We keep meeting wholesalers and bottlers who have one short, tall bay and want about 200 pallets in it. Their forklifts can't use the height, and the driving lanes eat the floor. I want us to offer a complete pallet stacker crane for such a bay: the crane on its rail, racks on both sides of its aisle, and a conveyor station each for pallets coming in and going out. Forklifts serve both stations. Plan on 40 installations a year, as a mid-priced product.

The bay is 14 m long and 12 m wide, dry but dusty, with a flat slab. The roof already carries a guide rail over the aisle, 100 mm wide, its middle 13.16 m above the slab. We need at least 200 places for 1,100 x 1,100 x 140 mm pallets weighing up to 1,500 kg and standing up to 1,150 mm high with their goods. Stock comes in batches of four or more alike, so the order within a batch doesn't matter. It has to put away 30 pallets an hour even into the farthest places, for two shifts with nobody in the aisle, and catch loads that are too tall before they reach the crane. The crane gets 400 V three-phase and 35 kW of connected load; the stations plug into the plant's own cabinet. Keep the whole thing under 30 tonnes empty, so that it ships on two trucks. A fitter must be able to reach the top of the crane without a hired lift. It will be assessed to EN 528.

We cut, fold, saw, weld, machine and paint steel in house, and we have regular suppliers for castings, forgings, rolled and extruded profiles, plastics, galvanising, drives and controls.

The designer's answer:

**Two hundred places in a short bay**

1. *Work to meet.* Thirty pallets an hour gives 120 s for each. The hard cases are a full load braking at the top level, a load half off the carriage, and a broken rope.
2. *Lanes four deep, served by a shuttle that the crane carries.* Telescopic forks reaching two deep need eight lanes a side for 200 places. That adds 5.3 m to this layout's 12.4 m and overruns the bay. Five-deep lanes would make it 12.6 m wide, also too much. Four lanes, four deep, on seven levels and two sides give 224 places.
3. *Levels every 1,650 mm.* A raised 1,150 mm load clears the beam above by about 200 mm. An eighth level in the same hoist travel would foul by about 35 mm.

**One mast between two rails**

4. *A single mast.* A second one of the same section adds about 1.9 t. That is more steel to weld, and over a quarter more energy for the end buffers to take.
5. *A welded box, 440 x 300 mm, of S355.* Front and back are 12.7 mm thick, the sides 6.35 mm. Payload, carriage (600 kg) and shuttle (230 kg) make 2,330 kg, or 22.9 kN, at 1.37 m from the mast's axis. That is 31 kN·m and about 17 N/mm² at the bolt holes. Sway matters more than strength; its size and settling time at the top level have to be worked out.
6. *Held at floor and roof.* Four rollers grip the floor rail's head and four run beside the roof rail. A load at the cradle's edge tips the crane with at most 17 kN x 0.62 m. Over 13 m of height that is 0.8 kN at the top rollers, each rated 650 kg.

**Lifting, and not falling**

7. *Two 12 mm ropes on an equaliser.* Each breaks at 100 kN and carries 11.5 kN, a factor of 8.7. One rope would have 4.4.
8. *Hoist.* 143 N·m x 30 x 0.95 on a 162 mm radius gives 25 kN against 22.9 kN; a 40 kN peak covers friction and acceleration. The travel of 9.99 m takes 9.8 turns; with two dead turns this fills the drum's twelve grooves.
9. *Carriage rollers.* The load hangs 1.03 m ahead of the ropes. With rollers 830 mm apart, each loaded roller takes about 14 kN. The upper ones pull the guide rails off the mast, 88 mm from the edge on which the rails pry, with the bolts at 26 mm: up to 48 kN on one M16 bolt.
10. *Overspeed.* A governor set at 1.15 m/s trips two safety gears rated 2,500 kg. Normal speed is 0.83 m/s.

**Crossing a 20 mm gap**

11. *Eight shuttle wheels, 120 mm across.* If only four touch, each carries 433 kg of its rated 600 kg. Rail ends open 1 in 10 to catch the side rollers.
12. *A live hoist during crossing.* The ropes stretch by about 28 mm as the load comes aboard. The hoist therefore holds level on a laser reading while the shuttle creeps at 0.15 m/s.
13. *Shuttle run.* 3.2 N·m x 25 x 0.94 on a 60 mm wheel radius gives 1.25 kN. Rolling at 2% of the weight takes 0.34 kN.
14. *Shuttle lift.* Four 25 x 5 mm ball screws share one chain. Raising 15 kN takes about 13 N·m; the motor and its 15:1 gearbox give 33 N·m. The deck passes 12 mm under stored pallets and rises 40 mm.
15. *Pins.* A spring-raised pin at each end of the cradle keeps the shuttle aboard and drops only where a lane or dock faces it.

**Travel and its ends**

16. *Rear-wheel drive.* 72 N·m x 9 x 0.95 on a 157.5 mm radius gives 3.9 kN, or 0.57 m/s² for the 6.9 t loaded crane. The rear wheel carries about 32 kN, so this needs a friction of 0.12. Braking forwards with the load at the top takes about 7.6 kN off that wheel, and the need rises to 0.16; grip on a dusty rail is to be tested.
17. *Small end buffers.* They absorb 140 J, which is 0.2 m/s. Full speed would bring about 25 kJ, so the safety controller watches the braking ramp, and a flag opens the stop circuit 60 mm before each buffer. If the driven wheel slips, neither helps, and buffers for 25 kJ would be too long for the bay. The travel must be geared down from 2.67 to 1 m/s, and buffers and end posts must take the full 3.5 kJ that this leaves, which costs some aisle length. Their stroke and force, the posts' anchors and the pull on the derailment hooks have to be worked out.

**Racks and stations**

18. *Uprights of 88.9 x 76.2 x 4.76 mm tube.* An inner one carries seven pallets and some steel, 105 kN, or 74 N/mm² before buckling. A beam takes 7.4 kN at each rail seat, 193 mm from the upright's axis. That gives about 70 N/mm² at its tapped holes.
19. *Stations.* Two chains carry each pallet. A lifting table with driven rollers turns its path toward the aisle, or away from it on the way out. The drive gives 255 N·m / 69 mm = 3.7 kN; sliding 1,500 kg at a friction of 0.2 takes 2.9 kN. A light beam 1,198 mm above the chains stops tall loads.

**Power and signals without trailing cables**

20. Conductor bars on the floor and the mast bring 400 V. Data runs along the aisle by light and reaches carriage and shuttle by radio. The shuttle's 48 V battery charges whenever it is aboard. Against dust, the cabinet and the carriage's box are IP54, and the travel wheels' and sheaves' bearings are sealed. The shuttle's electronics have only its deck and covers above them. They need a dust-tight box; its heat has to be worked out.

**How it is made**

- Plates: laser- or plasma-cut, welded into boxes. Roller holes are reamed, and guide-rail threads cut, after welding, because welding moves them.
- Frames and beams: sawn tube and channel, welded and painted.
- Lane rails: 112 per installation, 4,480 a year, which pays for roll forming. They are galvanised together with their mouths and stops, and the stops are then painted yellow.
- Cradle and docking rails: folded, as there are only six.
- Drum, sheaves, travel wheels and their axles: turned.
- Bought: gearmotors, bearings, rollers, ropes, chains, safety gears, ball screws, floor rail, enclosures and controls, except the shuttle's own control board.

**Order of assembly**

1. Clip down the floor rail; anchor end posts and conductor bar.
2. Build the chassis with wheels and travel drive, and set it on the rail.
3. Raise the lower mast section and lower the carriage over it. Add the middle section, top section and head.
4. Fit hoist, governor, ladders, platform and cabinet; reeve the ropes.
5. Put the shuttle aboard, then build the stations.
6. Erect the racks, weld on the beams and bolt down the lane rails.

For service, a ladder with a fall-arrest rail leads to a platform at 11.6 m, below the sheaves.

**Check against the brief**

- 200 places: met, 224.
- Bay of 14 x 12 m: met, 12.4 x 10.4 m. That leaves 3.1 m in front of the stations, less what deeper end buffers take; forklifts that need more must work from outside the bay, if the buyer confirms that this end is open.
- Slab: not shown. An inner upright puts 105 kN on a 170 x 190 mm foot; the buyer must give the slab's thickness and concrete.
- Roof rail: met at nominal size. The top roller pins have no adjustment, so play depends on the reamed holes and the rail.
- 1,500 kg: met by calculation in ropes, hoist, shuttle wheels and drives, rack beams and station drives. Still to be worked out are the uprights' buckling, the carriage frame, and the guide rails with their bolts. The lifting deck, and the rails' lower flanges under the shuttle's wheels, need a sum for strength and fatigue and are then to be tested.
- Pallet and load size: met, with about 200 mm free above a raised load.
- 30 an hour: two deep runs of 12 s, two dock runs of 7 s, two lifts of 2.5 s and two crane moves of 14 s make 71 s, about 50 an hour. To be tested.
- Two shifts with nobody in the aisle: charging aboard allows it; battery balance to be tested.
- Tall loads: met, from 1,198 mm up, which the racks would still clear.
- 400 V, 35 kW: load missed. Rated powers make 34.2 kW with charger and controls, but at 92% motor efficiency it is 33 / 0.92 + 1.2 = 37 kW. At 1 m/s a 5.5 kW travel motor is enough, which brings it to 27.5 / 0.92 + 1.2 = 31 kW; the longest run, 5.3 m, then takes 7 s of the 14 s. Motor losses and acceleration peaks are to be tested.
- Stations on the plant's cabinet: met; each has a 16 A plug and draws 8.7 A.
- 30 t: met, estimated at about 24 t; 3 t more would still pass. That is 12 to 13.5 t a truck, and the longest pieces, the 12.74 m rack frames, fit a 13.6 m trailer.
- Reaching the top: met; the top rollers are 1.56 m above the platform, the front pair 0.6 m beyond its edge. Work there needs an anchor point for a harness on the head.
- EN 528: missed so far, then to be assessed; the aisle needs a fence and an interlocked door, the door's switch in the stop circuit, and people kept out of the pallet openings. The fence's line round racks and stations, and how an opening lets a pallet through but no person, have to be worked out.
- Mid price: not costed; parts and hours must be priced before release.

Weak spots: the end buffers rely on the safety controller; the crane's frame passes the rack beams with 19 mm to spare, and two cables at the deck's edge with 10 mm, so racks must stand true; along the aisle the racks have no diagonals and rely on welded corners; crossing needs the hoist live, and how to free a shuttle that a power cut stops halfway has to be worked out. The lean and sway of full racks must be worked out, and made good by a wider aisle and crossing gap and by diagonals behind the back rows, with level ones between the beams to tie the front rows to them.

**No run before fence, buffers and racks are right**

Six needs are missed in the model that follows: a 5.5 kW travel drive geared for 1 m/s, which also brings the connected load under 35 kW, buffers and end posts for 3.5 kJ, the anchor point for a harness, the dust-tight box for the shuttle's electronics, the fence with its door and guarded openings, and racks made good against lean and sway. All of them hold up its release.

design.py (build123d, millimetres) builds the pieces and their assembly, and ends with product, the parts list, where each made piece names the folder of its shop programs. Its other words: bodies: what moves as one, the first standing still; joins: how the copies of a body hold; joints: a tree, each at 0 in the pose drawn; stops: copies that meet at the end of a range; couples: gears, screws, belts and cables; springs: their two ends; cables: drawn only; order: each copy with the way it comes from, and how far; show: about six seconds of the product at work; stands: false if it is held, hung or bolted down; mounted: what a wall, door or bench holds; part_of: the larger machine; carries: the load of its use; yearly: how many are made in a year; spec: the ratings, loads, sizes and flows of such a product; drives: what moves each axis; tools: tool points with their payload. Part 1 of 7:

FILE: design.py
"""Single-mast pallet stacker crane with a carried shuttle, its two deep-lane rack blocks and two conveyor stations."""

import math
from collections import defaultdict

from build123d import *


def grid(us, vs):
    return [(u, v) for u in us for v in vs]


def corners(u, v):
    return grid((u, -u), (v, -v))


def circle(diameter, count, start=0):
    return [tuple(Vector(diameter / 2, 0).rotate(Axis.Z, start + 360 * k / count))[:2] for k in range(count)]


def square_groove(lip, floor, z, width):
    """The corners (diameter, z) of a turned groove."""
    return [(lip, z + width), (floor, z + width), (floor, z), (lip, z)][::1 if floor > lip else -1]


def spread(first, last, count):
    return [first + (last - first) * k / (count - 1) for k in range(count)]


# x runs along the aisle and y across it; the origin lies under the rail, in the plane of the racks' end frames.
X, Y, Z = Vector(1, 0, 0), Vector(0, 1, 0), Vector(0, 0, 1)
SIDES = (1, -1)
PAYLOAD = 1500  # kg

# Stock: sheet and plate, and hollow sections as (width, height, wall)
T2, T3, T5, T6, T8, T10, T13, T19, T25 = 1.9, 3.04, 4.76, 6.35, 7.94, 9.53, 12.7, 19.05, 25.4
TUBE_XS, TUBE_S, TUBE_M, TUBE_FLAT = (25.4, 25.4, 3), (38.1, 25.4, T2), (50.8, 50.8, 3), (76.2, 25.4, 3)
TUBE_BEARER, TUBE_L, TUBE_XL = (50.8, 88.9, T5), (88.9, 88.9, T6), (88.9, 152.4, T6)
SLEEVE = (15.875, 3.4)  # round tube, and its wall
EDGE_BREAK = (0.2, 0.5)  # ISO 13715: all cut edges of sheet and plate are broken by hand; they are drawn square

# Fasteners, by thread
CLEAR = {3: 3.4, 4: 4.5, 5: 5.5, 6: 6.6, 8: 9, 10: 11, 12: 13.5, 16: 17.5, 20: 22, 24: 25}  # ISO 273
WIDE_CLEAR = {5: 6.6, 8: 10}  # where the screws of one piece lie over a metre apart
PITCH = {3: 0.5, 4: 0.7, 5: 0.8, 6: 1, 8: 1.25, 10: 1.5, 12: 1.75, 16: 2, 20: 2.5, 24: 3}
HEXAGON = {6: (10, 4, 5.2), 8: (13, 5.3, 6.8), 10: (16, 6.4, 8.4), 12: (18, 7.5, 10.8), 16: (24, 10, 14.8), 20: (30, 12.5, 18), 24: (36, 15, 21.5)}  # flats, head, nut
CAP_HEAD = {3: (5.5, 2.5), 4: (7, 3), 5: (8.5, 4), 6: (10, 5), 8: (13, 6), 10: (16, 8), 12: (18, 10)}  # ISO 4762: head, key
SUNK_HEAD = {5: (11.2, 3), 6: (13.44, 4)}  # ISO 10642: head, key
THIN_NUT = {16: 8, 24: 12}  # ISO 4035, pitch 1.5
BOLT_LENGTHS = (16, 20, 25, 30, 35, 40, 45, 50, 55, 60, 65, 70, 80, 90, 100, 110, 120, 130, 140, 150, 160, 180, 200)
ANCHOR, ANCHOR_L, KEY_PLAY = 12, 100, 0.3
SLAB = Pos(0, 0, ANCHOR_L - T6)  # all heights count from the face of the slab; the anchors' tips end at z = 0
BEARING_GRIP, BEARING_PLAY = 0.025, 0.02  # the ring that turns is pressed, the ring that stands slides
LIGHT_GRIP = 0.01  # for a small ring that stands
CABLE_BEND = 3.5  # radius, in diameters

# Racks and loads
LANES, LANE_PITCH, LEVELS, LEVEL_PITCH, FIRST_LEVEL = 4, 1320, 7, 1650, 550
RACK_L = LANES * LANE_PITCH
FRAME_X = [-LANE_PITCH * k for k in range(LANES + 1)]
LANE_X = [x - LANE_PITCH / 2 for x in FRAME_X[:-1]]
LEVEL_Z = [FIRST_LEVEL + LEVEL_PITCH * k for k in range(LEVELS)]  # undersides of the lane rails
AISLE, FRAME_DEPTH, SPACER_L = 1380, 1120, 1055
ROWS = [(AISLE / 2 + (k + 1) // 2 * FRAME_DEPTH + k // 2 * SPACER_L, (-1) ** k) for k in range(5)]  # each upright's beam face, and the side that it stands on
UPRIGHT_W, UPRIGHT_D, UPRIGHT_T = 88.9, 76.2, T5  # section
UPRIGHT_TOP, TALL_TOP = 11000, 12740
UPRIGHT_SPLICE = 5600  # the uprights are butt-welded from lengths that the saw takes
NODE_Z, NODE_GAP, LOW_NODES = [712 + 628 * k for k in range(20)], 38, 17  # where the diagonals meet
BRACE, BRACE_SPAN, BRACE_RISE = (38.1, 25.4, 3), FRAME_DEPTH - 2 * UPRIGHT_D, NODE_Z[1] - NODE_Z[0] - 2 * NODE_GAP
BRACE_L, BRACE_ANGLE = math.hypot(BRACE_SPAN, BRACE_RISE), math.degrees(math.atan2(BRACE_RISE, BRACE_SPAN))
SPACER_D, SPACER_Z = 22.225, spread(6500, NODE_Z[14], 3)
RACK_BEAM_W, RACK_BEAM_H, RACK_BEAM_T, RACK_BEAM_HOLE = 50.8, 88.9, T5, 32
RACK_FOOT, RACK_FOOT_ANCHORS = (170, 190), [(-62, 72), (62, -72)]
LANE_GAUGE, LANE_RAIL_H, LANE_RAIL_IN, LANE_RAIL_OUT, LANE_BOLT_X = 930, 182, 368, 530, 385
LANE_RAIL_T, LANE_BEND = T5, 9
LANE_BACK = LANE_GAUGE / 2 + LANE_RAIL_T  # the web's outer face
MOUTH_L, MOUTH_REACH, MOUTH_FLARE = 140, 142, 0.1  # every rail ends in a mouth that opens 1 in 10
RAIL_BRACKET, RAIL_BRACKET_H = (101.6, 50.8, T2), 165
LANE_START, LANE_END = 640, 5150
LANE_MIDDLE = (LANE_START + MOUTH_REACH + LANE_END) / 2
LANE_BOLT_Y = [ROWS[k][0] - ROWS[k][1] * RACK_BEAM_HOLE - LANE_MIDDLE for k in (1, 2, 4)]  # no bolt head stands in the mouth
LANE_STOP_Y, LANE_STOP_STEP, LANE_STOP_HORN = 5123, (345, 85), (416, 174)  # its face, and the inner corners of its two steps
PALLET, PALLET_H, PALLET_DECK, PALLET_BASE, PALLET_BLOCK, PALLET_PITCH = 1100, 140, 40, 22, 140, 1115
PALLET_Y = [1225 + PALLET_PITCH * k for k in range(4)]
PALLET_LIP = 5
CARTON, FETCH = (1080, 1080, 1000), (0, 4)  # FETCH: lane and level of the load that is taken out
SIGN_L, SIGN_H, SIGN_SLANT, SIGN_Y, SIGN_Z = 2810, 650, 550, 2880, 6390
SIGN_BATTEN_L, SIGN_BATTEN_Z, SIGN_SCREW_Y = 2440, (220, -220), (80, 620, 1160)
SIGN_BOLT_Y = [y + way * UPRIGHT_D / 2 - SIGN_Y for y, way in ROWS[1:4]]

# Floor rail S30 (DIN 5901) and end posts
RAIL_H, RAIL_HEAD, RAIL_FOOT, RAIL_TOE, RAIL_L, RAIL_END = 108, 60.3, 108, 7, 12000, 4320
RAIL_HALF = [(RAIL_FOOT / 2, 0), (RAIL_FOOT / 2, RAIL_TOE), (38, RAIL_TOE), (12, 17), (6, 26), (6, 70), (12, 76), (RAIL_HEAD / 2, 80), (RAIL_HEAD / 2, RAIL_H - 5), (RAIL_HEAD / 2 - 5, RAIL_H)]
CLIP_X, CLIP_Y = [RAIL_END - 300 - 600 * k for k in range(20)], 70
END_POST, END_POST_H, END_POST_ANCHORS = (76.2, 76.2, T6), 535, grid((-25, 70), (70, -70))
END_BUFFER, END_BUFFER_Z, END_BUFFER_BOLTS = (80, 250, 50), 345, (80, -80)
TRAVEL = (-5500, 2640)  # the safety controller watches the braking ramp toward each end, so that a buffer meets 0.2 m/s and 140 J at most
LIMIT_FLAG, LIMIT_FLAG_ANCHORS, LIMIT_LEAD = (200, 60, 120), [(70, 68), (-70, 68)], 60  # it opens the stop circuit this far before the buffer
TARGET_X, TARGET_Y, TARGET_Z, TARGET_PLATE = -7800, 520, 560, (220, 170)

# Bottom beam and wheel blocks
AXLE_X, WHEEL_D, WHEEL_W, WHEEL_HUB, WHEEL_BORE = (1470, -1950), 315, 90, (130, 120), 70
AXLE_Z, WHEEL_SEAT = RAIL_H + WHEEL_D / 2, WHEEL_BORE + 0.05  # a press fit
CHASSIS_W, CHASSIS_TOP, CHASSIS_BOTTOM, BEAM_BOTTOM, BEAM_WEB_Y = 300, 435, 115, 130, 135
BLOCK_BACK, BLOCK_NOSE = 230, 194  # from the axle
BEAM_X, BEAM_L = sum(AXLE_X) / 2, AXLE_X[0] - AXLE_X[1] - 2 * (BLOCK_BACK + T25)
DIAPHRAGM_X = (-1300, -790, -360, 450)
FLANGE_W, FLANGE_BOLTS = 440, grid((187, -187), (160, 280, 400))
GUIDE_ROLLER_X, COVER_SCREWS = -155, grid((-165, 10, 140), ((CHASSIS_W - T19) / 2, (T19 - CHASSIS_W) / 2))
HOOK = [(14, 40), (14, 75.5), (41, 81.5), (41, 425), (145, 425), (145, 40)]
HOOK_BOLTS, SCRAPER_BOLTS = [(92, 170), (92, 380)], [(22, 165), (-22, 165)]
TRACK_ROLLER = (72, 29, 24, 49.5, 25)  # NUKRE 72: ring, width, stud, stud length, thread length
ROLLER_COLLAR, ROLLER_THROW, ROLLER_PLAY = (28, 22), 1, 0.6  # turning the eccentric collar sets the play between opposed rollers
GUIDE_ROLLER_Y = (RAIL_HEAD + ROLLER_PLAY + TRACK_ROLLER[0]) / 2
ROLLER_GAP = 0.8  # between a track roller's ring and its seat
WHEEL_BEARING, COLLAR_D, BEARING_FLOAT = (65, 120, 38), 80, 0.75  # BS2-2213
HOUSING_D, HOUSING_L, HOUSING_FLANGE, HOUSING_LID, HOUSING_FLOOR, HOUSING_BOLTS = 150, 50, 210, 16, 10, circle(180, 6)
FIXTURE_HOLES = circle(180, 6, 30)  # under the housing's flange; they hold the plate on the mill
AXLE_SEAL = (60, 80, 8)  # DIN 3760
AXLE_KEY, DRIVE_KEY_Z, DRIVE_AXLE_END = (18, 11, 100, 7), 275, 340  # DIN 6885: width, height, length, depth in the shaft
TRAVEL_GEAR = {"bore": 60, "width": 210, "half": 130, "back": 130, "neck": 230, "motor": 250, "length": 620}
TRAVEL_GEAR_Y, TORQUE_ARM = 178, (65, 150)
OUTRIGGER_X, DECK_X, DECK_W = (-1000, -1600), (-1690, -890), 1240
DECK_Z = CHASSIS_TOP + TUBE_BEARER[1] + T5
CABINET, CABINET_BACK_Y, CABINET_BOLTS = (800, 1700, 330), -600, grid((360, -360), (60, 280))
CONDUCTOR, FLOOR_CONDUCTOR_Y, FLOOR_HANGERS = (60, 70), 450, spread(-7100, 1060, 7)
COLLECTOR_BOLTS = [(0, 35), (0, -35)]
RANGE_FINDER, TRAVEL_FINDER_AT, HOIST_FINDER_AT, REFLECTOR = (70, 110, 60), (-1500, 575), (-60, -60), (80, 60, 10)
DATA_LIGHT, DATA_LIGHT_AT = (90, 120, 70), (-1500, 470)
DEVICE_EAR = 10  # from an electrical unit's body to its fixing holes
SENSOR_TAB, SENSOR_AT, SENSOR_D, SENSOR_BACK = (40, 175), 150, 18, 38  # M18 x 1 sensors
MAST_X, MAST_FLANGE, MAST_BOLTS = -570, (620, 480), grid(spread(-275, 275, 6), (200, -200))
HOIST_BUFFER, LOW_BUFFERS = (50, 30, 10, 18), [(220, 214), (220, -214)]  # diameter, height, stud, stud length

# Mast
MAST_D, MAST_W, MAST_WEB_Y = 440, 300, 141
MAST_Z = (CHASSIS_TOP + 2 * T25, 5420, 9950, 12610)  # foot, splices, top
COURSES, BULKHEADS, GUIDE_BOLTS = (2, 2, 1), (6, 4, 3), 6  # lengths of plate and bulkheads in each section, bolts in each length
GUIDE_W, GUIDE_T, GUIDE_EDGE, GUIDE_BOLT_Y = 101.6, 25.4, 200, 124
GUIDE_X = MAST_X + MAST_D / 2  # the guide rails' back face
LUG, LUG_BOLTS, LUG_DOWEL, DOWEL = (69.85, 170, 88.9), [(40, y) for y in (-58, 0, 58)], (40, 29), (16, 50)
TOP_BUFFER_X, TOP_FLAG_X = 150, -75
COURSE_L = [(high - low) / count for low, high, count in zip(MAST_Z, MAST_Z[1:], COURSES)]
HANGER_Z = (550, 1100, 1250)  # of the conductor bar, on each length of plate
MAST_HANGERS = [low + length * k + z for low, length, count, z in zip(MAST_Z, COURSE_L, COURSES, HANGER_Z) for k in range(count)]
HOIST = (-90, 9900)
CHEEK_TOP = 1560

# Head; x counts from the mast's middle, z from its top
HEAD_W, HEAD_H, HEAD_FRONT = 240, 465, 290
HEAD_SIDE = [(-250, T25), (215, T25), (HEAD_FRONT, 150), (HEAD_FRONT, HEAD_H), (-365, HEAD_H), (-365, 220)]
SHEAVE_X, SHEAVE_Y, SHEAVE_Z = (180, -275), 180, 255
SHEAVE_D = 342  # the largest that the lathe swings
SHEAVE_PITCH_D, SHEAVE_W, SHEAVE_HUB, SHEAVE_HOLES = 320, 36, 130, circle(215, 8)
SHEAVE_BEARING, SHEAVE_CLIP, SHEAVE_PIN_D, ROPE_D = (50, 90, 20), (93.5, 3), 60, 12  # 6210 and DIN 472
KEEPER_BOLTS, KEEPER_DEPTH = [(28, -47), (-28, -47)], 5
GROOVE_R, GROOVE_FLANK = 6.4, 22.5  # a round seat to DIN 15061
SHEAVE_GROOVE_D = SHEAVE_PITCH_D - ROPE_D + 2 * GROOVE_R  # through the seat's centre
SHEAVE_SEAT, SHEAVE_PIN_SEAT = SHEAVE_BEARING[1] - BEARING_GRIP, SHEAVE_BEARING[0] - BEARING_PLAY
CLIP_GROOVE = square_groove(SHEAVE_SEAT, SHEAVE_CLIP[0], SHEAVE_BEARING[2], SHEAVE_CLIP[1] + 0.15)
KEEPER_GROOVE = square_groove(SHEAVE_PIN_D, SHEAVE_PIN_D - 2 * KEEPER_DEPTH, HEAD_W / 2 - 0.2, T6 + 0.4)
ROPE_GUARD_D, ROPE_GUARD_Z = 12.7, SHEAVE_Z + SHEAVE_D / 2 + 10
TOP_ROLLERS, TOP_ROLLER, TOP_ROLLER_RISE = grid((330, -400), (130, -130)), (160, 50, 20, 60), 36  # diameter, tread, bore, hub

# Hoist, governor, ladder and cabinet
DRUM_X, DRUM_Z = -1010, 3320
DRUM_D, DRUM_BORE, DRUM_SEAT, DRUM_L = 320, 273.05, 282, 440
GROOVE_PITCH, GROOVE_TURNS, GROOVE_START, GROOVE_DEPTH, RUN_OUT = 14, 12, 12, 4, 16
GROOVE_END, RUN_OUT_D = GROOVE_START + GROOVE_TURNS * GROOVE_PITCH, DRUM_D - 2 * GROOVE_DEPTH - 0.6
DRUM_PITCH_D, DEAD_TURNS, ROPE_CLAMP_Z = DRUM_D - 2 * GROOVE_DEPTH + ROPE_D + 0.2, 2, 203
DRUM_KEY, HUB_KEY, DRUM_KEY_Z, DRUM_SHAFT_END = (25, 14, 160, 9), (25, 14, 63, 9), 440, 545  # DIN 6885
DISC_SPIGOT, DISC_RIM, DISC_RECESS, DISC_HUB, DISC_BOLTS = 20, 12, 170, (150, 72), circle(301, 12, 2.5)
DRUM_DISC_Z, DISC_HUB_Z, STUB_GRIP = DRUM_L / 2 - DISC_SPIGOT - 2, DRUM_L / 2 - DISC_HUB[1], 0.09  # the stubs are pressed into the discs
HOIST_GEAR = {"bore": 90, "width": 300, "half": 195, "back": 220, "neck": 360, "motor": 340, "length": 820}
HOIST_CHEEK_Y, HOIST_BASE, HOIST_BOLTS = 275, (580, 640), grid((100, 35, -35, -100), (280, 220, -220, -280))
HOIST_GEAR_BOLTS, HOIST_GEAR_SPIGOT, HOIST_CHEEK_BOLTS = circle(300, 8, 22.5), 230, (150, 50, -50, -150)
GOVERNOR_X, GOVERNOR_Y, GOVERNOR_Z, GOVERNOR_D, GOVERNOR_BOLTS = -80, -270, (12400, 720), 180, corners(45, 120)
LADDER_X, LADDER_W, LADDER_L, LADDER_Z, RUNG_Z = -1760, 420, 5600, 600, range(100, 5600, 280)
STANDOFF_Z, STILE_Y = [(1750, 4420), (1060, 4420)], (LADDER_W + TUBE_S[1]) / 2  # on each ladder; the lowest clears the cabinet's doors
ARREST_RAIL, ARREST_BOLT_Z = (40, 25, 4), (800, 1920, 3040, 4160, 5280)
GATE_Z, GATE_BOLT_Z, GATE_PIVOT, TOE_BOARD_H = (250, 850), (400, 700), (40, 0), 100  # on the stile extensions
STANDOFF_BOLTS, STANDOFF_BAR = corners(65, 65), (76.2, 9.525)
PLATFORM_Z, PLATFORM_L, PLATFORM_Y, PLATFORM_BOLTS = 11600, 930, 400, grid((100, -100), (-40, -170))
HOOP_W, HOOP_H, HOOP_TUBE, HOOP_R, KNEE_RAIL, KNEE_RAIL_Z = 790, 1100, (34.925, 2.6), 70, (34.925, 6.35), (740, 400)
EXTENSION_L = PLATFORM_Z + HOOP_H - LADDER_Z - 2 * LADDER_L
CABINET_WALL, MOUNTING_PLATE, PLATE_STUDS, PLATE_RISE = 2, (740, 1400), grid((340, -340), (280, 1620)), 20
CABINET_GEAR = {  # size, and places on the mounting plate
    "Main isolator": ((90, 110, 100), [(270, 560)]), "Circuit breakers": ((110, 90, 75), [(150, 560)]), "Contactor": ((55, 115, 130), [(50, 560), (-20, 560)]),
    "Drive breakers": ((160, 90, 75), [(-145, 560)]), "Brake rectifiers": ((70, 90, 75), [(-280, 560)]),
    "Travel inverter": ((135, 400, 215), [(200, 1000)]), "Hoist inverter": ((200, 470, 240), [(-130, 1000)]),
    "Power supply": ((70, 125, 125), [(280, 1480)]), "PLC": ((200, 125, 120), [(90, 1480)]), "Safety controller": ((90, 115, 120), [(-110, 1480)]),
    "Network switch": ((45, 125, 100), [(-250, 1480)]), "Terminal strip": ((500, 60, 55), [(0, 340)])}
ROOF_GEAR = {"Braking resistor": ((360, 160, 130), (-110, 190)), "Radio station": ((90, 120, 90), (300, 190)), "Signal tower": ((70, 70, 220), (190, 190))}
GLAND_D, GLAND_BOSS, GLAND_REACH, GLAND_ROWS, ROOF_GLAND_Z = 32, 10, 235, (130, 210), 45
FLOOR_GLANDS = [(x, GLAND_ROWS[k % 2]) for k, x in enumerate(spread(GLAND_REACH, -GLAND_REACH, 11))]
CABINET_STOP, CABINET_HANDLE, DOOR_W = (1100, 200), (560, 85), CABINET[0] / 2  # both in the wall at the ladder's foot
LOUVRE, LOUVRE_HOLE, LOUVRE_BOLTS, FAN_DEPTH = (255, 6), 204, corners(110, 110), 105
LOUVRES = {"Filter fan": (CABINET[0] / 2, 330, 190), "Exit filter": (-CABINET[0] / 2, 1480, 190)}
STOP_HOLE = 22.3  # IEC 60947-5-1

LOAD_X, CRADLE_Z, CRADLE_L, CARRIAGE_W = 800, 620, 1240, 1200
BACK_X, FRONT_X, CARRIAGE_BOTTOM, BEARER_Y = 230, 1356, 350, 400  # the inner faces of back frame and front frame
FRAME_Y, CROSS_Z = (CARRIAGE_W - TUBE_L[0]) / 2, CRADLE_Z - TUBE_L[0] / 2
POST_X = BACK_X - TUBE_XL[1]
PANEL_Z, PANEL_SCREWS = (790, 1590), grid((FRAME_Y, -FRAME_Y), (830, 1170, 1510))
CHEEK_Y, CHEEK_BACK, CHEEK_BOTTOM = GUIDE_EDGE + 3, -470, MAST_Z[0] + HOIST_BUFFER[1] - HOIST[0]
FACE_ROLLER_Z, FACE_ROLLER_REACH = (670, 1500), (GUIDE_T + TRACK_ROLLER[0]) / 2
FACE_ROLLERS = [(GUIDE_X + GUIDE_T / 2 + s * reach, z) for reach in (FACE_ROLLER_REACH, -FACE_ROLLER_REACH - ROLLER_PLAY) for s, z in zip(SIDES, FACE_ROLLER_Z)]  # the first two bear the load
EDGE_ROLLER_Z, EDGE_ROLLER_X, EDGE_WINDOW = (790, 1380), GUIDE_X + GUIDE_T + 2.6, (-415, -235, 50)
ROPE_X, ROPE_Y, LOAD_PIN_Z, SOCKET_RISE, LOAD_PIN_D = MAST_X + SHEAVE_X[0] + SHEAVE_PITCH_D / 2, 150, 1215, 120, 25
YOKE_GAP, YOKE_H, LOAD_PIN_BOLT, SOCKET_EYE = 28, 120, (35, 0), 20.5
SAFETY_X, SAFETY_Z, SAFETY_BODY, SAFETY_BOLTS = -255, 1000, (-140, 40, 75), grid((-165, 65), (50, -25))
SAFETY_CAM, SAFETY_SHAFT, SAFETY_SHAFT_Y = (90, -22.5, -16), 19.05, (-GOVERNOR_Y - 8, 265)
JAW_GAP, SAFETY_SCREW, SAFETY_TIE, SAFETY_TIE_AT = 2, (16, 12, 12, 18), 15.875, (22, 57)  # shoulder, its length, thread, its length
SAFETY_PLAY = 0.3  # to the cheek, and to the screws' heads
SAFETY_SQUARE = SAFETY_SHAFT + 0.3  # cams and lever take the square bar as it is sold
SAFETY_FLANGE, SAFETY_INNER = SAFETY_SCREW[1] - SAFETY_PLAY, GUIDE_EDGE - 40
CAM_REACH = SAFETY_X + JAW_GAP - GUIDE_X - GUIDE_T - SAFETY_CAM[0] / 2  # of its centre, with jaw and cam both on the rail
SAFETY_TRIP = math.degrees(math.acos(CAM_REACH / math.hypot(*SAFETY_CAM[1:])) - math.atan(SAFETY_CAM[2] / SAFETY_CAM[1]))
HOLD_OFF, HOLD_OFF_EYES, HOLD_OFF_RISE = (3, 21, 48), [(-120, 0), (-190, -230)], 14  # wire, outside, coils; on lever and cheek; 186 N give 70 N at the rope
SAFETY_LEVER = SAFETY_X - (MAST_X + GOVERNOR_X + GOVERNOR_D / 2)
CARRIAGE_BOX, CARRIAGE_BOX_Y, CARRIAGE_BOX_BOLTS = (540, 270, 185), 130, [(200, 160), (-200, 160)]
BOX_GEAR = {"Shuttle charger": ((200, 120, 90), (-110, 150)), "Remote inputs": ((120, 100, 70), (130, 150))}
BOX_GLANDS, BOX_AERIAL = [(x, 38) for x in (-190, -120, 100, 170)], (225, 100)
STAGE_X, STAGE_Y, STAGE_Z = (-1200, 60), 330, 950  # the service step beside the mast, for work with the carriage down
COLLECTOR_X, COLLECTOR_Z = -445, 1200
CHARGE_PAD, CHARGE_X, CHARGE_SCREWS, CONTACT_H = (120, 36), -150, [(45, 0), (-45, 0)], LANE_RAIL_T + 5.8
REFLECTOR_Z, REFLECTOR_ARM_W, TOP_LIMIT_Z = 1500, 100, 1520
STOP_PIN, STOP_PIN_X, STOP_PIN_BOLTS, STOOL_H = (25, 40, 45), -100, corners(42, 20), CRADLE_Z - CARRIAGE_BOTTOM - TUBE_XL[1]  # diameter, stroke, height

# Shuttle; z counts from the rails' running face
SHUTTLE_W, SHUTTLE_L, SHUTTLE_H, SHUTTLE_CLEAR, LIFT = 796, 1000, 165, 12, 40
DECK_GAP = LANE_RAIL_H - LANE_RAIL_T - SHUTTLE_H
SHUTTLE_FLOOR, SHUTTLE_RIM, SHUTTLE_IN, SHUTTLE_END = SHUTTLE_CLEAR + T10, SHUTTLE_H - T6, SHUTTLE_W / 2 - T13, SHUTTLE_L / 2 - T5
SHUTTLE_WHEEL, SHUTTLE_TRACK, DRIVEN_Y, IDLER_Y = (120, 50, 20, 36), 427, 288.5, 420
WHEEL_FACE, WHEEL_KEY_X = 15, 420  # from the track to the drive wheel's sunk face
SHUTTLE_AXLE_Z, IDLER_PIN_BORE = SHUTTLE_WHEEL[0] / 2, 16.5
SIDE_ROLLER, SIDE_ROLLER_X, SIDE_ROLLER_Y, SIDE_ROLLER_Z = (35, 18, 16, 32.5, 17), 445.5, 472, 143  # KR 35, 2 clear of each web
SIDE_X = (SHUTTLE_IN + T13 / 2, -SHUTTLE_IN - T13 / 2)
FLOOR_SCREW_Y, END_SCREW_Z = (-465, -220, -160, -60, 60, 160, 220, 465), (40, 100)
BUMPER, BUMPERS = (30, 30, 8, 10), [(366, 40), (-366, 40)]
SHUTTLE_RUN = LANE_STOP_Y - SHUTTLE_L / 2 - BUMPER[1]
END_CONTROLS = {"Stop button": (95, 70), "Aerial": (148, 70), "Key switch": (290, 70)}
# At each end, one sensor looks level at the lane's stop, one up at the pallet's edge, and one ahead at the next pallet
STOP_SENSOR, EDGE_SENSOR, NEXT_SENSOR, NEXT_SLANT = (362, 70), (-245, 140), (200, 440, 68), 20
NEXT_FOOT_Y, NEXT_SCREWS = NEXT_SENSOR[1] + (NEXT_SENSOR[2] - SHUTTLE_FLOOR) * math.tan(math.radians(NEXT_SLANT)), [(14, 22), (-14, 22)]
SMALL_FLANGE = {"bore": 25.4, "length": 130, "width": 68, "bolts": 99, "hub": 27, "collar": 35.8}  # UCFL205-16
SMALL_KEY, SERVO_KEY = (6.35, 6.35, 25, 3.5), (6, 6, 25, 3.5)  # ANSI B17.1 on the inch shafts, DIN 6885 on the metric ones
SMALL_SPROCKET = {"pitch": 12.7, "teeth": 15, "roller": 8.51, "width": 7.2, "hub": 45, "length": 28}  # 08B-1, ISO 606
RUN_CHAIN_X, RUN_MOTOR_Y, RUN_MOTOR_Z, RUN_MOTOR_X, RUN_MOTOR_L = 330, 421, 75, 293, 270
SLIDER_R, SLIDER_LIFT, SLIDER = 80, 22, (20, 70)  # the sprung slider under the axle chain
SERVO, SERVO_SHAFT, SERVO_PILOT, SERVO_BOLTS, RUN_BRACKET_BOLTS = 80, 20, 50, circle(70, 4, 45), [(-25, 50), (-25, -50)]
SCREWS_AT, SCREW_D, SCREW_LEAD, SCREW_TOP, LIFT_CHAIN_Z = [(270, -190), (270, 190), (-270, 190), (-270, -190)], 25, 5, 156, 50
SCREW_BEARING, SCREW_SHIM, SCREW_FOOT, SCREW_FOOT_BOLTS = (20, 47, 20.6), 2, (94, 8, 60, 19), circle(80, 4, 45)  # 3204
BALL_NUT, BALL_NUT_Z, BALL_NUT_BOLTS = (40, 36, 62, 10), 81, circle(51, 4)  # body, length, flange, flange height
LIFT_MOTOR_Y, LIFT_MOTOR_L, BRIDGE_Z, BRIDGE_POSTS = 133, 280, 68, corners(90, 30)
BRIDGE_SLOT, LIFT_PADS = 16, [(290, -60), (-290, -60), (0, 230), (62, 20), (-62, 20)]
DECK_RIB_X, DECK_RIB_H, DECK_PIN_Z, END_COVER = 366, 42, 95, (680, 165)
COVER_POSTS = [(-215, 20), (215, 20), (320, 140), (-320, 140)]  # from the cover's inner edge
BATTERY, BATTERY_AT = (130, 330, 128), (-110, -425)
SERVO_DRIVE, SERVO_DRIVE_AT = (75, 100, 45), [(225, 50), (-225, 50)]
BOARD, BOARD_Y, BOARD_HOLES, BOARD_RISE = (130, 80, 2), -195, grid(spread(60, -60, 3), (35, -35)), 10
BOARD_SOCKETS = {"supply": (42, -33), "near end": (22, -33), "far end": (-32, -33), "run drive": (38, 33), "lift drive": (-38, 33), "aerial": (-31, 3), "receiver": (-54, 23)}
RECEIVER, RECEIVER_AT = (75, 100, 45), (-35, 385)

# Conveyor stations
CONVEYOR_L, STRAND_Y, SPROCKET_X = 2660, 505, 1238.25  # x counts away from the drive, z from the top of the chains
STATION_X, STATION_Y, TRANSFER_Y, TABLE_X = 1470, 3950, 2010, (CONVEYOR_L - PALLET) / 2
TRANSFER_X = STATION_X - TABLE_X
TRANSFER_TOP, TABLE_LIFT = FIRST_LEVEL + LANE_RAIL_H, 40
STATION_TOP = TRANSFER_TOP - TABLE_LIFT / 2
CHANNEL_Y, CHANNEL_W, CHANNEL_Z = 535, 50.8, (152.4 - LANE_RAIL_H, -LANE_RAIL_H)
LARGE_SPROCKET = {"pitch": 25.4, "teeth": 17, "roller": 15.88, "width": 16.2, "hub": 70, "length": 40}  # 16B-1, ISO 606
LARGE_FLANGE = {"bore": 31.75, "length": 148, "width": 80, "bolts": 117, "hub": 31, "collar": 40.2}  # UCFL206-20
CHAIN_H = 0.84 * LARGE_SPROCKET["pitch"]
TRACK_L, WEAR_STRIP, WEAR_SCREWS = 2300, (38, 6), [(x, 0) for x in spread(-1100, 1100, 3)]
WEAR_SCREW_SUNK = 0.8  # a head that seats off centre still lies under the chain
CONVEYOR_GEAR = {"bore": 31.75, "width": 120, "half": 68, "back": 68, "neck": 120, "motor": 140, "length": 330}
CONVEYOR_GEAR_Y, TORQUE_PLATE_BOLTS = 250, [(70, -45), (100, -45)]
TRESTLE_X, LEG_Y, LEG_L, FOOT_STUD = (-1100, 0, 1100), 510, 410, (16, 100, 35, 80)  # thread, its length, height under it, base
STRINGER_Z, KNEE_RISE = -410, 410
GUIDE_POST_Z, SIDE_GUIDE_Z = (CHANNEL_Z[1], 105), 67
LONG_GUIDE, SHORT_GUIDE = (-1390, 110, (-210, -1050)), (350, 1410, (1070, 490))  # ends, and posts
TABLE_ROLLER, TABLE_ROLLER_Y, TABLE_L = (89, 25), spread(-330, 330, 4), 1000
TABLE_BAR, TABLE_POSTS, TABLE_BRIDGE = 50.8, corners(230, 220), (76.2, 31.75)
TABLE_BUSH, JACK_H, JACK_ANCHORS = (20, 25, 30, 32, 3), 400, corners(70, 70)  # bore, seat, length, flange, its height
GUARD_X, GUARD_Y, GUARD_W, GUARD_H, GUARD_RAIL_Z = 2920, 580, 1500, 740, 175
GUARD_FOOT, GUARD_ANCHORS = 200, [(75, 75), (-75, -75)]
GATE_X, GATE_Y, GATE_H, GATE_TUBE, GATE_STRUT, GATE_SPREAD = 1305, 730, 2650, TUBE_M, TUBE_XS, 410
GUARD_TUBE, FLOOR_PLATE_HOLE, WAITING_X = (88.9, 88.9, 3), (-60, 0), (2060, 1950)
GATE_SENSOR_Z, PHOTOCELL = (995, 1760, 1910, 2560), (45, 50, 45)
DISTRIBUTOR, SHAFT_HOLE, GEAR_KEYS = (50, 300, 70), 40, (30, 90)
STOP_BOX, STOP_BOX_Z = (50, 70, 60), 1350
DOCK_H, DOCK_X, DOCK_STOP_X, DOCK_TIE_X = 172, (-40, TRANSFER_Y - LANE_START - MOUTH_REACH), -10, (370, 740, 1300)
PICK_STOP_Y, PICK_STOP_Z, PICK_SENSOR_X = 526, (-20, 15), 1280  # the stop's nose
TAKE_UP, TAKE_UP_BLOCK, TAKE_UP_SCREW, TAKE_UP_LUG_X = 26, (50.8, 25.4, 76.2), (10, 60, 15), 1180  # travel; block; thread, length, height
TAKE_UP_X = SPROCKET_X + TAKE_UP / 2 - 2  # the middle of the slot
CHAIN_PAD, FOOT_LUG, IDLER_HUB_L = (38.1, 19.05), (55, T6), 10
LEG_GUSSET, GATE_CORNER, GATE_CORNER_L, LINTEL_DROP = (180, 170), (31.75, 31.75, 3), 150, 20


# ---------------------------------------------------------------- Places, sketches and features


def on(point, axis=Z, along=None):
    """A place at point, with its z on axis and its x on along."""
    return Plane(point, x_dir=along or (Y if abs(axis.X) > 0.9 else X), z_dir=axis).location


def lengthwise(y):
    """The place of a plate that is drawn in x and z; it reaches from y toward -y."""
    return on((0, y, 0), -Y, X)


def crosswise(x):
    """The place of a plate that is drawn in y and z; it reaches from x toward +x."""
    return on((x, 0, 0), X, Y)


def pair(outer, thickness):
    """The places of two lengthwise plates with their outer faces at +outer and -outer."""
    return [lengthwise(outer), lengthwise(thickness - outer)]


def heading(place, vector=Z):
    return (place * Pos(*vector)).position - place.position


def above(place, points, height=0):
    """Places on the upper face of a plate that lies at place."""
    return [place * Pos(u, v, height) for u, v in points]


def below(place, points, depth=0):
    """Places on the lower face of a plate that lies at place, looking away from it."""
    return [place * Location((u, v, -depth), (180, 0, 0)) for u, v in points]


def outline(points, radius=0):
    with BuildSketch() as sketch:
        with BuildLine():
            Polyline(*points, close=True)
        make_face()
        if radius:
            fillet(sketch.vertices(), radius)
    return sketch.sketch


def rectangle(u0, u1, v0, v1, radius=0):
    return outline([(u0, v0), (u1, v0), (u1, v1), (u0, v1)], radius)


def hexagon(flats):
    return outline(circle(flats / math.cos(math.pi / 6), 6))


def hollow(width, height, wall):
    """A rectangular hollow section."""
    with BuildSketch() as sketch:
        RectangleRounded(width, height, 2 * wall)
        RectangleRounded(width - 2 * wall, height - 2 * wall, wall, mode=Mode.SUBTRACT)
    return sketch.sketch


def channel(reach, top, bottom, wall):
    """A channel section with its back on u = 0 and its flanges out to reach."""
    web = math.copysign(wall, reach)
    return outline([(0, top), (reach, top), (reach, top - wall), (web, top - wall), (web, bottom + wall), (reach, bottom + wall), (reach, bottom), (0, bottom)])


def folded(points, thickness, radius):
    """The section of a folded sheet whose middle runs through points; radius is the inner one."""
    with BuildSketch() as sketch:
        with BuildLine():
            FilletPolyline(*points, radius=radius + thickness / 2)
        trace(line_width=thickness)
    return sketch.sketch


def chain_loop(wheels, offset):
    """The area inside a chain that runs anticlockwise round wheels (x, y, radius; negative outside the loop), grown by offset."""
    wheels = [(Vector(x, y), r + offset) for x, y, r in wheels]
    runs = []
    for (a, ra), (b, rb) in zip(wheels, wheels[1:] + wheels[:1]):
        out = (b - a).normalized().rotate(Axis.Z, -math.degrees(math.acos((ra - rb) / (b - a).length)))
        runs.append((a + out * ra, b + out * rb))
    with BuildSketch() as sketch:
        with BuildLine():
            for (start, end), (following, _) in zip(runs, runs[1:] + runs[:1]):
                Line(start, end)
                TangentArc(end, following, tangent=end - start)
        make_face()
    return sketch.sketch


def plate(sketch, thickness, z=0, mode=Mode.ADD):
    extrude(Plane.XY.offset(z) * sketch, thickness, dir=Z, mode=mode)


def block(x0, x1, y0, y1, z0, z1, radius=0, mode=Mode.ADD):
    plate(rectangle(x0, x1, y0, y1, radius), z1 - z0, z0, mode)


def rod(diameter, z0, z1, places=((0, 0),), mode=Mode.ADD):
    with Locations(*places), Locations((0, 0, (z0 + z1) / 2)):
        Cylinder(diameter / 2, z1 - z0, mode=mode)


def drill(diameter, places=((0, 0),), depth=None):
    with Locations(*places):
        Hole(diameter / 2, depth)


def countersink(points, z, thread=5, clear=CLEAR, sunk=0):
    """sunk: how far the heads lie under the face."""
    with Locations(*[(u, v, z) for u, v in points]):
        CounterSinkHole(clear[thread] / 2, SUNK_HEAD[thread][0] / 2 + sunk, counter_sink_angle=90)


def tapped(thread, places, depth):
    """Blind tapped holes: the thread, and the core hole that goes three pitches deeper."""
    drill(thread, places, depth)
    drill(round(thread - PITCH[thread] + 0.01, 1), places, depth + 3 * PITCH[thread])


def turned(profile):
    """Revolves (diameter, z) or (diameter, z, chamfer) corners about z."""
    points = [Vector(corner[0] / 2, corner[1]) for corner in profile]
    rim = []
    for corner, before, here, after in zip(profile, points[-1:] + points, points, points[1:] + points[:1]):
        rim += [here + (other - here).normalized() * corner[2] for other in (before, after)] if len(corner) == 3 else [here]
    revolve(Plane.XZ * outline(rim), Axis.Z)


def keyseat(key, diameter, z):
    """A seat to DIN 6885 on the +x side of a shaft that lies along z."""
    width, height, length, depth = key
    with BuildSketch(Plane.YZ.offset(diameter / 2 - depth)) as sketch:
        with Locations((0, z)):
            SlotOverall(length, width, rotation=90)
    extrude(sketch.sketch, height, mode=Mode.SUBTRACT)


def keyway(key, bore, z0, z1):
    width, height, _, depth = key
    block(0, bore / 2 + height - depth + KEY_PLAY, -width / 2, width / 2, z0, z1, mode=Mode.SUBTRACT)


def mitre(z, angle, keep):
    """Cuts a bar that lies along z at a slant; the cut rises toward +y."""
    split(bisect_by=Plane((0, 0, z), z_dir=Z.rotate(Axis.X, angle)), keep=keep)


# ---------------------------------------------------------------- Standard parts


def make_bolt(thread, length):
    with BuildPart() as bolt:
        plate(hexagon(HEXAGON[thread][0]), HEXAGON[thread][1])
        rod(thread, -length, 0)
    return bolt.part


def make_nut(thread, thin=False):
    with BuildPart() as nut:
        plate(hexagon(HEXAGON[thread][0]), THIN_NUT[thread] if thin else HEXAGON[thread][2])
        drill(thread)
    return nut.part


def make_screw(thread, length):
    head, key = CAP_HEAD[thread]
    with BuildPart() as screw:
        rod(head, 0, thread)
        rod(thread, -length, 0)
        plate(hexagon(key), thread, 0.45 * thread, Mode.SUBTRACT)
    return screw.part


def make_sunk_screw(thread, length):
    head, key = SUNK_HEAD[thread]
    with BuildPart() as screw:
        turned([(0, 0), (head, 0), (thread, (thread - head) / 2), (thread, -length), (0, -length)])
        plate(hexagon(key), 2, -2, Mode.SUBTRACT)
    return screw.part


def make_anchor():
    return make_bolt(ANCHOR, ANCHOR_L)


def make_key(width, height, length, depth):
    with BuildPart() as key:
        with BuildSketch(Plane.YZ.offset(-depth)):
            SlotOverall(length, width, rotation=90)
        extrude(amount=height)
    return key.part


def make_bearing_ring(bore, outside, width, inner):
    land, race, lip = (bore + share * (outside - bore) for share in (0.3, 0.7, 0.8))
    with BuildPart() as ring:
        if inner:
            turned([(bore, 0, 1), (land, 0), *square_groove(land, race, width / 4, width / 2)[::-1], (land, width), (bore, width, 1)])
        else:
            turned([(land + 0.1, 1), (lip, 1), (lip, 0), (outside, 0, 1), (outside, width, 1), (lip, width), (lip, width - 1), (land + 0.1, width - 1)])
            rod(race + 0.1, width / 4 - 0.05, 3 * width / 4 + 0.05, mode=Mode.SUBTRACT)
    return ring.part


# ---------------------------------------------------------------- Racks


def make_upright(foot, top):
    with BuildPart() as upright:
        plate(hollow(UPRIGHT_W, UPRIGHT_D, UPRIGHT_T), top - foot)
        drill(CLEAR[10], [on((0, 0, z - foot), Y) for z in SPACER_Z])
        drill(CLEAR[8], [on((0, 0, SIGN_Z + z - foot), X) for z in SIGN_BATTEN_Z])
    return upright.part


def make_lower_upright():
    return make_upright(T6, UPRIGHT_SPLICE)


def make_upper_upright():
    return make_upright(UPRIGHT_SPLICE, UPRIGHT_TOP)


def make_upright_extension():
    return make_upright(UPRIGHT_TOP, TALL_TOP)


def make_rack_foot():
    with BuildPart() as foot:
        with BuildSketch():
            RectangleRounded(*RACK_FOOT, 6)
        extrude(amount=T6)
        drill(CLEAR[ANCHOR], RACK_FOOT_ANCHORS)
    return foot.part


def make_diagonal_brace():
    with BuildPart() as brace:
        plate(hollow(*BRACE), BRACE_L + 2 * BRACE[1], -BRACE[1])
        mitre(0, BRACE_ANGLE, Keep.TOP)
        mitre(BRACE_L, BRACE_ANGLE, Keep.BOTTOM)
    return brace.part


def make_level_brace():
    return make_tube(BRACE, BRACE_SPAN)


def make_row_spacer():
    with BuildPart() as spacer:
        rod(SPACER_D, 0, SPACER_L)
        tapped(10, [(0, 0, 0), (0, 0, SPACER_L)], 22)
    return spacer.part


def make_rack_beam():
    with BuildPart() as beam:
        extrude(Plane.YZ * channel(-RACK_BEAM_W, 0, -RACK_BEAM_H, RACK_BEAM_T), (RACK_L + UPRIGHT_W) / 2, both=True)
        drill(10, [(x + RACK_L / 2 + s * LANE_BOLT_X, -RACK_BEAM_HOLE) for x in LANE_X for s in SIDES], 10)
    return beam.part


def make_rail_bracket():
    return make_tube(RAIL_BRACKET, RAIL_BRACKET_H)


def lane_section(dock=False):
    """The shuttle runs on the lower flange, the pallets rest on the upper, which a dock lacks; x counts from the lane's middle."""
    web, low, high = LANE_BACK - LANE_RAIL_T / 2, LANE_RAIL_T / 2, LANE_RAIL_H - LANE_RAIL_T / 2
    top = [(web, DOCK_H)] if dock else [(web, high), (LANE_RAIL_OUT, high)]
    return Plane.XZ * folded([(LANE_RAIL_IN, low), (web, low), *top], LANE_RAIL_T, LANE_BEND)


def make_lane_rail():  # punched from both ends, so that one rail serves left and right
    with BuildPart() as rail:
        extrude(lane_section(), LANE_END - LANE_MIDDLE, both=True)
        drill(CLEAR[10], [(LANE_BOLT_X, s * y) for y in LANE_BOLT_Y for s in SIDES], 10)
    return rail.part


def make_mouth(hand, dock=False):
    """A short rail that is welded on at a slant; x counts from the root of the upper flange, and the flanges are mitred."""
    root, bends = LANE_BACK + LANE_BEND, LANE_RAIL_T + 2 * LANE_BEND
    outer, inner = LANE_RAIL_OUT - root, root - LANE_RAIL_IN
    seam = [(outer, -MOUTH_FLARE * outer), (0, 0), (-bends, 0), (-bends, MOUTH_FLARE * bends), (-inner, MOUTH_FLARE * inner)]
    tip = [(-inner, MOUTH_FLARE * (inner - bends) - MOUTH_L), (-bends, -MOUTH_L), (0, -MOUTH_L), (outer, -MOUTH_FLARE * outer - MOUTH_L)]
    with BuildPart() as mouth:
        extrude(Pos(-root, 0, 0) * lane_section(dock), 2 * MOUTH_L, both=True)
        plate(outline(seam + tip), LANE_RAIL_H, mode=Mode.INTERSECT)
        if hand < 0:
            mirror(about=Plane.YZ, mode=Mode.REPLACE)
    return mouth.part


def make_right_lane_mouth():
    return make_mouth(1)


def make_left_lane_mouth():
    return make_mouth(-1)


def make_rail_stop(top):
    """A plate that is welded to a rail's flange and web; top closes its outline from the web inward."""
    web, corner = LANE_GAUGE / 2, LANE_BEND + 1
    with BuildPart() as stop:
        plate(outline([(LANE_STOP_STEP[0], 0), (web - corner, 0), (web, corner), (web, top[0][1]), *top]), T13, -T13 / 2)
    return stop.part


def make_lane_stop():
    return make_rail_stop([LANE_STOP_HORN, (LANE_STOP_HORN[0], LANE_STOP_STEP[1]), LANE_STOP_STEP])


def make_sign_batten():
    with BuildPart() as batten:
        extrude(hollow(*TUBE_S), SIGN_BATTEN_L / 2, both=True)
        drill(CLEAR[8], [on((0, 0, y), Y) for y in SIGN_BOLT_Y])
        drill(CLEAR[6], [on((0, 0, s * y), Y) for y in SIGN_SCREW_Y for s in SIDES])
        drill(22, [on((0, TUBE_S[1] / 2, y), Y) for y in SIGN_BOLT_Y], 5)  # the bolts' heads lie inside
    return batten.part


def make_sign_half():  # the board is longer than a sheet
    with BuildPart() as half:
        plate(outline([(0, -SIGN_H / 2), ((SIGN_L - SIGN_SLANT) / 2, -SIGN_H / 2), ((SIGN_L + SIGN_SLANT) / 2, SIGN_H / 2), (0, SIGN_H / 2)]), T3)
        drill(CLEAR[6], grid(SIGN_SCREW_Y, SIGN_BATTEN_Z))
    return half.part


def make_pallet():
    near, far, inner = PALLET_BLOCK / 2, PALLET / 2 - PALLET_BLOCK, CARTON[0] / 2 + 1
    with BuildPart() as pallet:
        block(-PALLET / 2, PALLET / 2, -PALLET / 2, PALLET / 2, 0, PALLET_H + PALLET_LIP)
        block(-inner, inner, -inner, inner, PALLET_H, PALLET_H + PALLET_LIP, mode=Mode.SUBTRACT)
        for plane in (Plane.XZ, Plane.YZ):  # fork entries
            for u0, u1 in ((near, far), (-far, -near)):
                extrude(plane * rectangle(u0, u1, PALLET_BASE, PALLET_H - PALLET_DECK), PALLET, both=True, mode=Mode.SUBTRACT)
        with GridLocations(near + far, near + far, 2, 2):
            Box(far - near, far - near, 2 * PALLET_BASE, mode=Mode.SUBTRACT)
    return pallet.part


def make_carton():
    with BuildPart() as carton:
        with Locations((0, 0, PALLET_H + CARTON[2] / 2)):
            Box(*CARTON)
    return carton.part


# ---------------------------------------------------------------- Units that several groups share


def make_tube(section, length):
    with BuildPart() as tube:
        plate(hollow(*section), length)
    return tube.part


def make_roller_stud(ring, width, stud, length, thread_l):
    with BuildPart() as part:
        face = ROLLER_GAP + width
        turned([(0, -length), (stud, -length, 1), (stud, 0), (0.7 * ring, 0), (0.7 * ring, 3), (0.55 * ring, 3), (0.55 * ring, face - 2),
                (0.7 * ring, face - 2), (0.7 * ring, face + ROLLER_GAP), (0, face + ROLLER_GAP)])
        plate(hexagon(stud / 2), 8, face - 6, Mode.SUBTRACT)
    return part.part


def make_roller_ring(ring, width, *_):
    with BuildPart() as part:
        face, race, rib = ROLLER_GAP + width, 0.55 * ring + 0.1, 0.7 * ring + 0.4
        turned([(rib, ROLLER_GAP), (ring, ROLLER_GAP, 1), (ring, face, 1), (rib, face), (rib, face - 2.1), (race, face - 2.1), (race, 3.1), (rib, 3.1)])
    return part.part


def make_track_roller_stud():
    with BuildPart() as stud:
        add(make_roller_stud(*TRACK_ROLLER))
        rod(ROLLER_COLLAR[0], -ROLLER_COLLAR[1], 0, [(-ROLLER_THROW, 0)])
    return stud.part


def make_track_roller_ring():
    return make_roller_ring(*TRACK_ROLLER)


def make_buffer(diameter, height, stud, length):
    with BuildPart() as buffer:
        turned([(0, -length), (stud, -length), (stud, 0), (diameter, 0), (diameter, height, 2), (0, height)])
    return buffer.part


def make_hoist_buffer():
    return make_buffer(*HOIST_BUFFER)

def gearmotor(bore, width, half, back, neck, motor, length):
    """A right-angle gearbox about z, with its finned brake motor along x."""
    along = on((neck, 0, width / 2), X, Y)
    fins = [tuple(Vector(motor * r, 0).rotate(Axis.Z, 18 * k + a))[:2] for k in range(20) for r, a in ((0.42, -4), (0.5, -1.5), (0.5, 1.5), (0.42, 4))]
    block(-back, neck, -half, half, 0, width, back / 3)
    rod(motor, 0, 0.06 * length, [along])
    extrude(Plane(along) * outline(fins), 0.62 * length, dir=X)
    rod(motor + 2, 0.62 * length, 0.92 * length, [along])  # cowl over brake and fan
    rod(0.3 * motor, 0.92 * length, length, [along])  # encoder
    block(neck + 0.15 * length, neck + 0.42 * length, -0.25 * motor, 0.25 * motor, width / 2 - 0.68 * motor, width / 2, 6)  # terminal box
    drill(1.4 * bore + 0.2, [(0, 0, width / 2)], width)
    rod(1.7 * bore + 0.2, width / 3 - 0.1, 2 * width / 3 + 0.1, mode=Mode.SUBTRACT)


def terminal_box(width, neck, motor, length, side=-1, **_):
    """Where the motor's cable enters."""
    return neck + 0.285 * length, side * 0.25 * motor, width / 2 - 0.59 * motor


def encoder_plug(side, width, neck, motor, length, **_):
    return neck + 0.96 * length, side * 0.15 * motor, width / 2


def hollow_shaft(bore, width, key, floor=None, **_):
    """A gearbox's keyed output; a disc at floor takes the bolt that holds it on its shaft."""
    rod(1.4 * bore, 0, width)
    rod(1.7 * bore, width / 3, 2 * width / 3)
    drill(bore)
    keyway(key, bore, 0, floor or width)
    if floor:
        rod(bore + 2, floor, floor + 15)
        drill(CLEAR[20])


def ears(size):
    return [(0, s * (size[1] / 2 + DEVICE_EAR)) for s in SIDES]


def make_device(size):
    """An electrical unit with a fixing ear and a step for terminals at each end."""
    width, height, depth = size
    with BuildPart() as device:
        block(-width / 2, width / 2, -height / 2 - 2 * DEVICE_EAR, height / 2 + 2 * DEVICE_EAR, 0, 3)
        block(-width / 2, width / 2, -height / 2, height / 2, 0, 0.7 * depth)
        block(-width / 2, width / 2, -0.35 * height, 0.35 * height, 0, depth, 3)
        drill(CLEAR[5], ears(size))
    return device.part


def make_range_finder():
    return make_device(RANGE_FINDER)


def make_reflector():
    return make_device(REFLECTOR)


def make_data_light_link():
    return make_device(DATA_LIGHT)


def make_sensor():
    with BuildPart() as sensor:
        turned([(0, -SENSOR_BACK), (12, -SENSOR_BACK), (12, -28), (SENSOR_D, -28), (SENSOR_D, 18, 1), (0, 18)])
    return sensor.part


def make_sensor_tab():
    with BuildPart() as tab:
        plate(rectangle(-SENSOR_TAB[0] / 2, SENSOR_TAB[0] / 2, 0, SENSOR_TAB[1]), T6)
        drill(SENSOR_D, [(0, SENSOR_AT)])
    return tab.part


def make_conductor(hangers, bolt):
    """A shrouded conductor bar along x, open toward +z."""
    width, height = CONDUCTOR
    with BuildPart() as bar:
        block(hangers[0] - 80, hangers[-1] + 80, -width / 2, width / 2, 0, height)
        block(hangers[0] - 75, hangers[-1] + 75, -width / 2 + 4, width / 2 - 4, 20, height, mode=Mode.SUBTRACT)
        for x in hangers:
            block(x - 20, x + 20, 0, width + 15, 0, T6)
        drill(CLEAR[bolt], [(x, width - 5) for x in hangers])
    return bar.part


# ---------------------------------------------------------------- Floor rail and chassis


def make_floor_rail():
    with BuildPart() as rail:
        extrude(Plane.YZ * outline(RAIL_HALF + [(-y, z) for y, z in RAIL_HALF[::-1]]), RAIL_L, dir=-X)
    return rail.part


def make_rail_clip():
    edge = RAIL_FOOT / 2 - CLIP_Y
    with BuildPart() as clip:
        extrude(Plane.YZ * outline([(edge, 0), (16, 0), (16, T13), (edge - 12, T13), (edge - 12, RAIL_TOE), (edge, RAIL_TOE)]), 20, both=True)
        drill(CLEAR[ANCHOR])
    return clip.part


def make_end_post_foot():
    with BuildPart() as foot:
        plate(rectangle(-50, 95, -95, 95, 6), T19)
        drill(CLEAR[ANCHOR], END_POST_ANCHORS + [(0, 0)])
    return foot.part


def make_end_post():
    with BuildPart() as post:
        plate(hollow(*END_POST), END_POST_H - T19, T19)
        drill(CLEAR[10], [on((0, 0, END_BUFFER_Z + z), X) for z in END_BUFFER_BOLTS])
    return post.part


def make_end_buffer():
    width, height, depth = END_BUFFER
    with BuildPart() as buffer:
        block(-width / 2, width / 2, -height / 2, height / 2, 0, depth)
        chamfer(buffer.edges().group_by(Axis.Z)[-1], 8)
        drill(10, [(0, v) for v in END_BUFFER_BOLTS], 20)
    return buffer.part


def make_limit_flag():
    length, width, height = LIMIT_FLAG
    with BuildPart() as flag:
        extrude(Plane.YZ * folded([(-width / 2, height - T6 / 2), (width / 2, height - T6 / 2), (width / 2, T6 / 2), (1.5 * width, T6 / 2)], T6, 8), length / 2, both=True)
        drill(CLEAR[ANCHOR], LIMIT_FLAG_ANCHORS)
    return flag.part


def targets():
    """What faces the crane's range finder and data light from the aisle's far end: piece, size and place on the plate."""
    return [("Reflector", REFLECTOR, TRAVEL_FINDER_AT[1] - TARGET_Y), ("Data light link", DATA_LIGHT, DATA_LIGHT_AT[1] - TARGET_Y)]


def make_target_plate():
    with BuildPart() as target:
        with BuildSketch():
            RectangleRounded(*TARGET_PLATE, 8)
        extrude(amount=T8)
        drill(5, [(u, v) for _, size, u in targets() for _, v in ears(size)])
    return target.part


def make_floor_conductor():
    return make_conductor(FLOOR_HANGERS, ANCHOR)


def make_floor_collector():
    with BuildPart() as collector:
        block(-22, 22, -50, 50, CHASSIS_TOP - 6, CHASSIS_TOP)
        block(-15, 15, -15, 15, 50, CHASSIS_TOP)
        block(-60, 60, -20, 20, 20.2, 55, 5)  # sprung shoes
        drill(CLEAR[8], [(u, v, CHASSIS_TOP) for u, v in COLLECTOR_BOLTS], 10)
    return collector.part


def make_beam_chord():
    with BuildPart() as chord:
        plate(rectangle(-BEAM_L / 2, BEAM_L / 2, -CHASSIS_W / 2, CHASSIS_W / 2), T19)
        drill(100, [(MAST_X - BEAM_X, 0)])  # vent
        drill(5, [(HOIST_FINDER_AT[0] - BEAM_X + u, HOIST_FINDER_AT[1] + v) for u, v in ears(RANGE_FINDER)])
    return chord.part
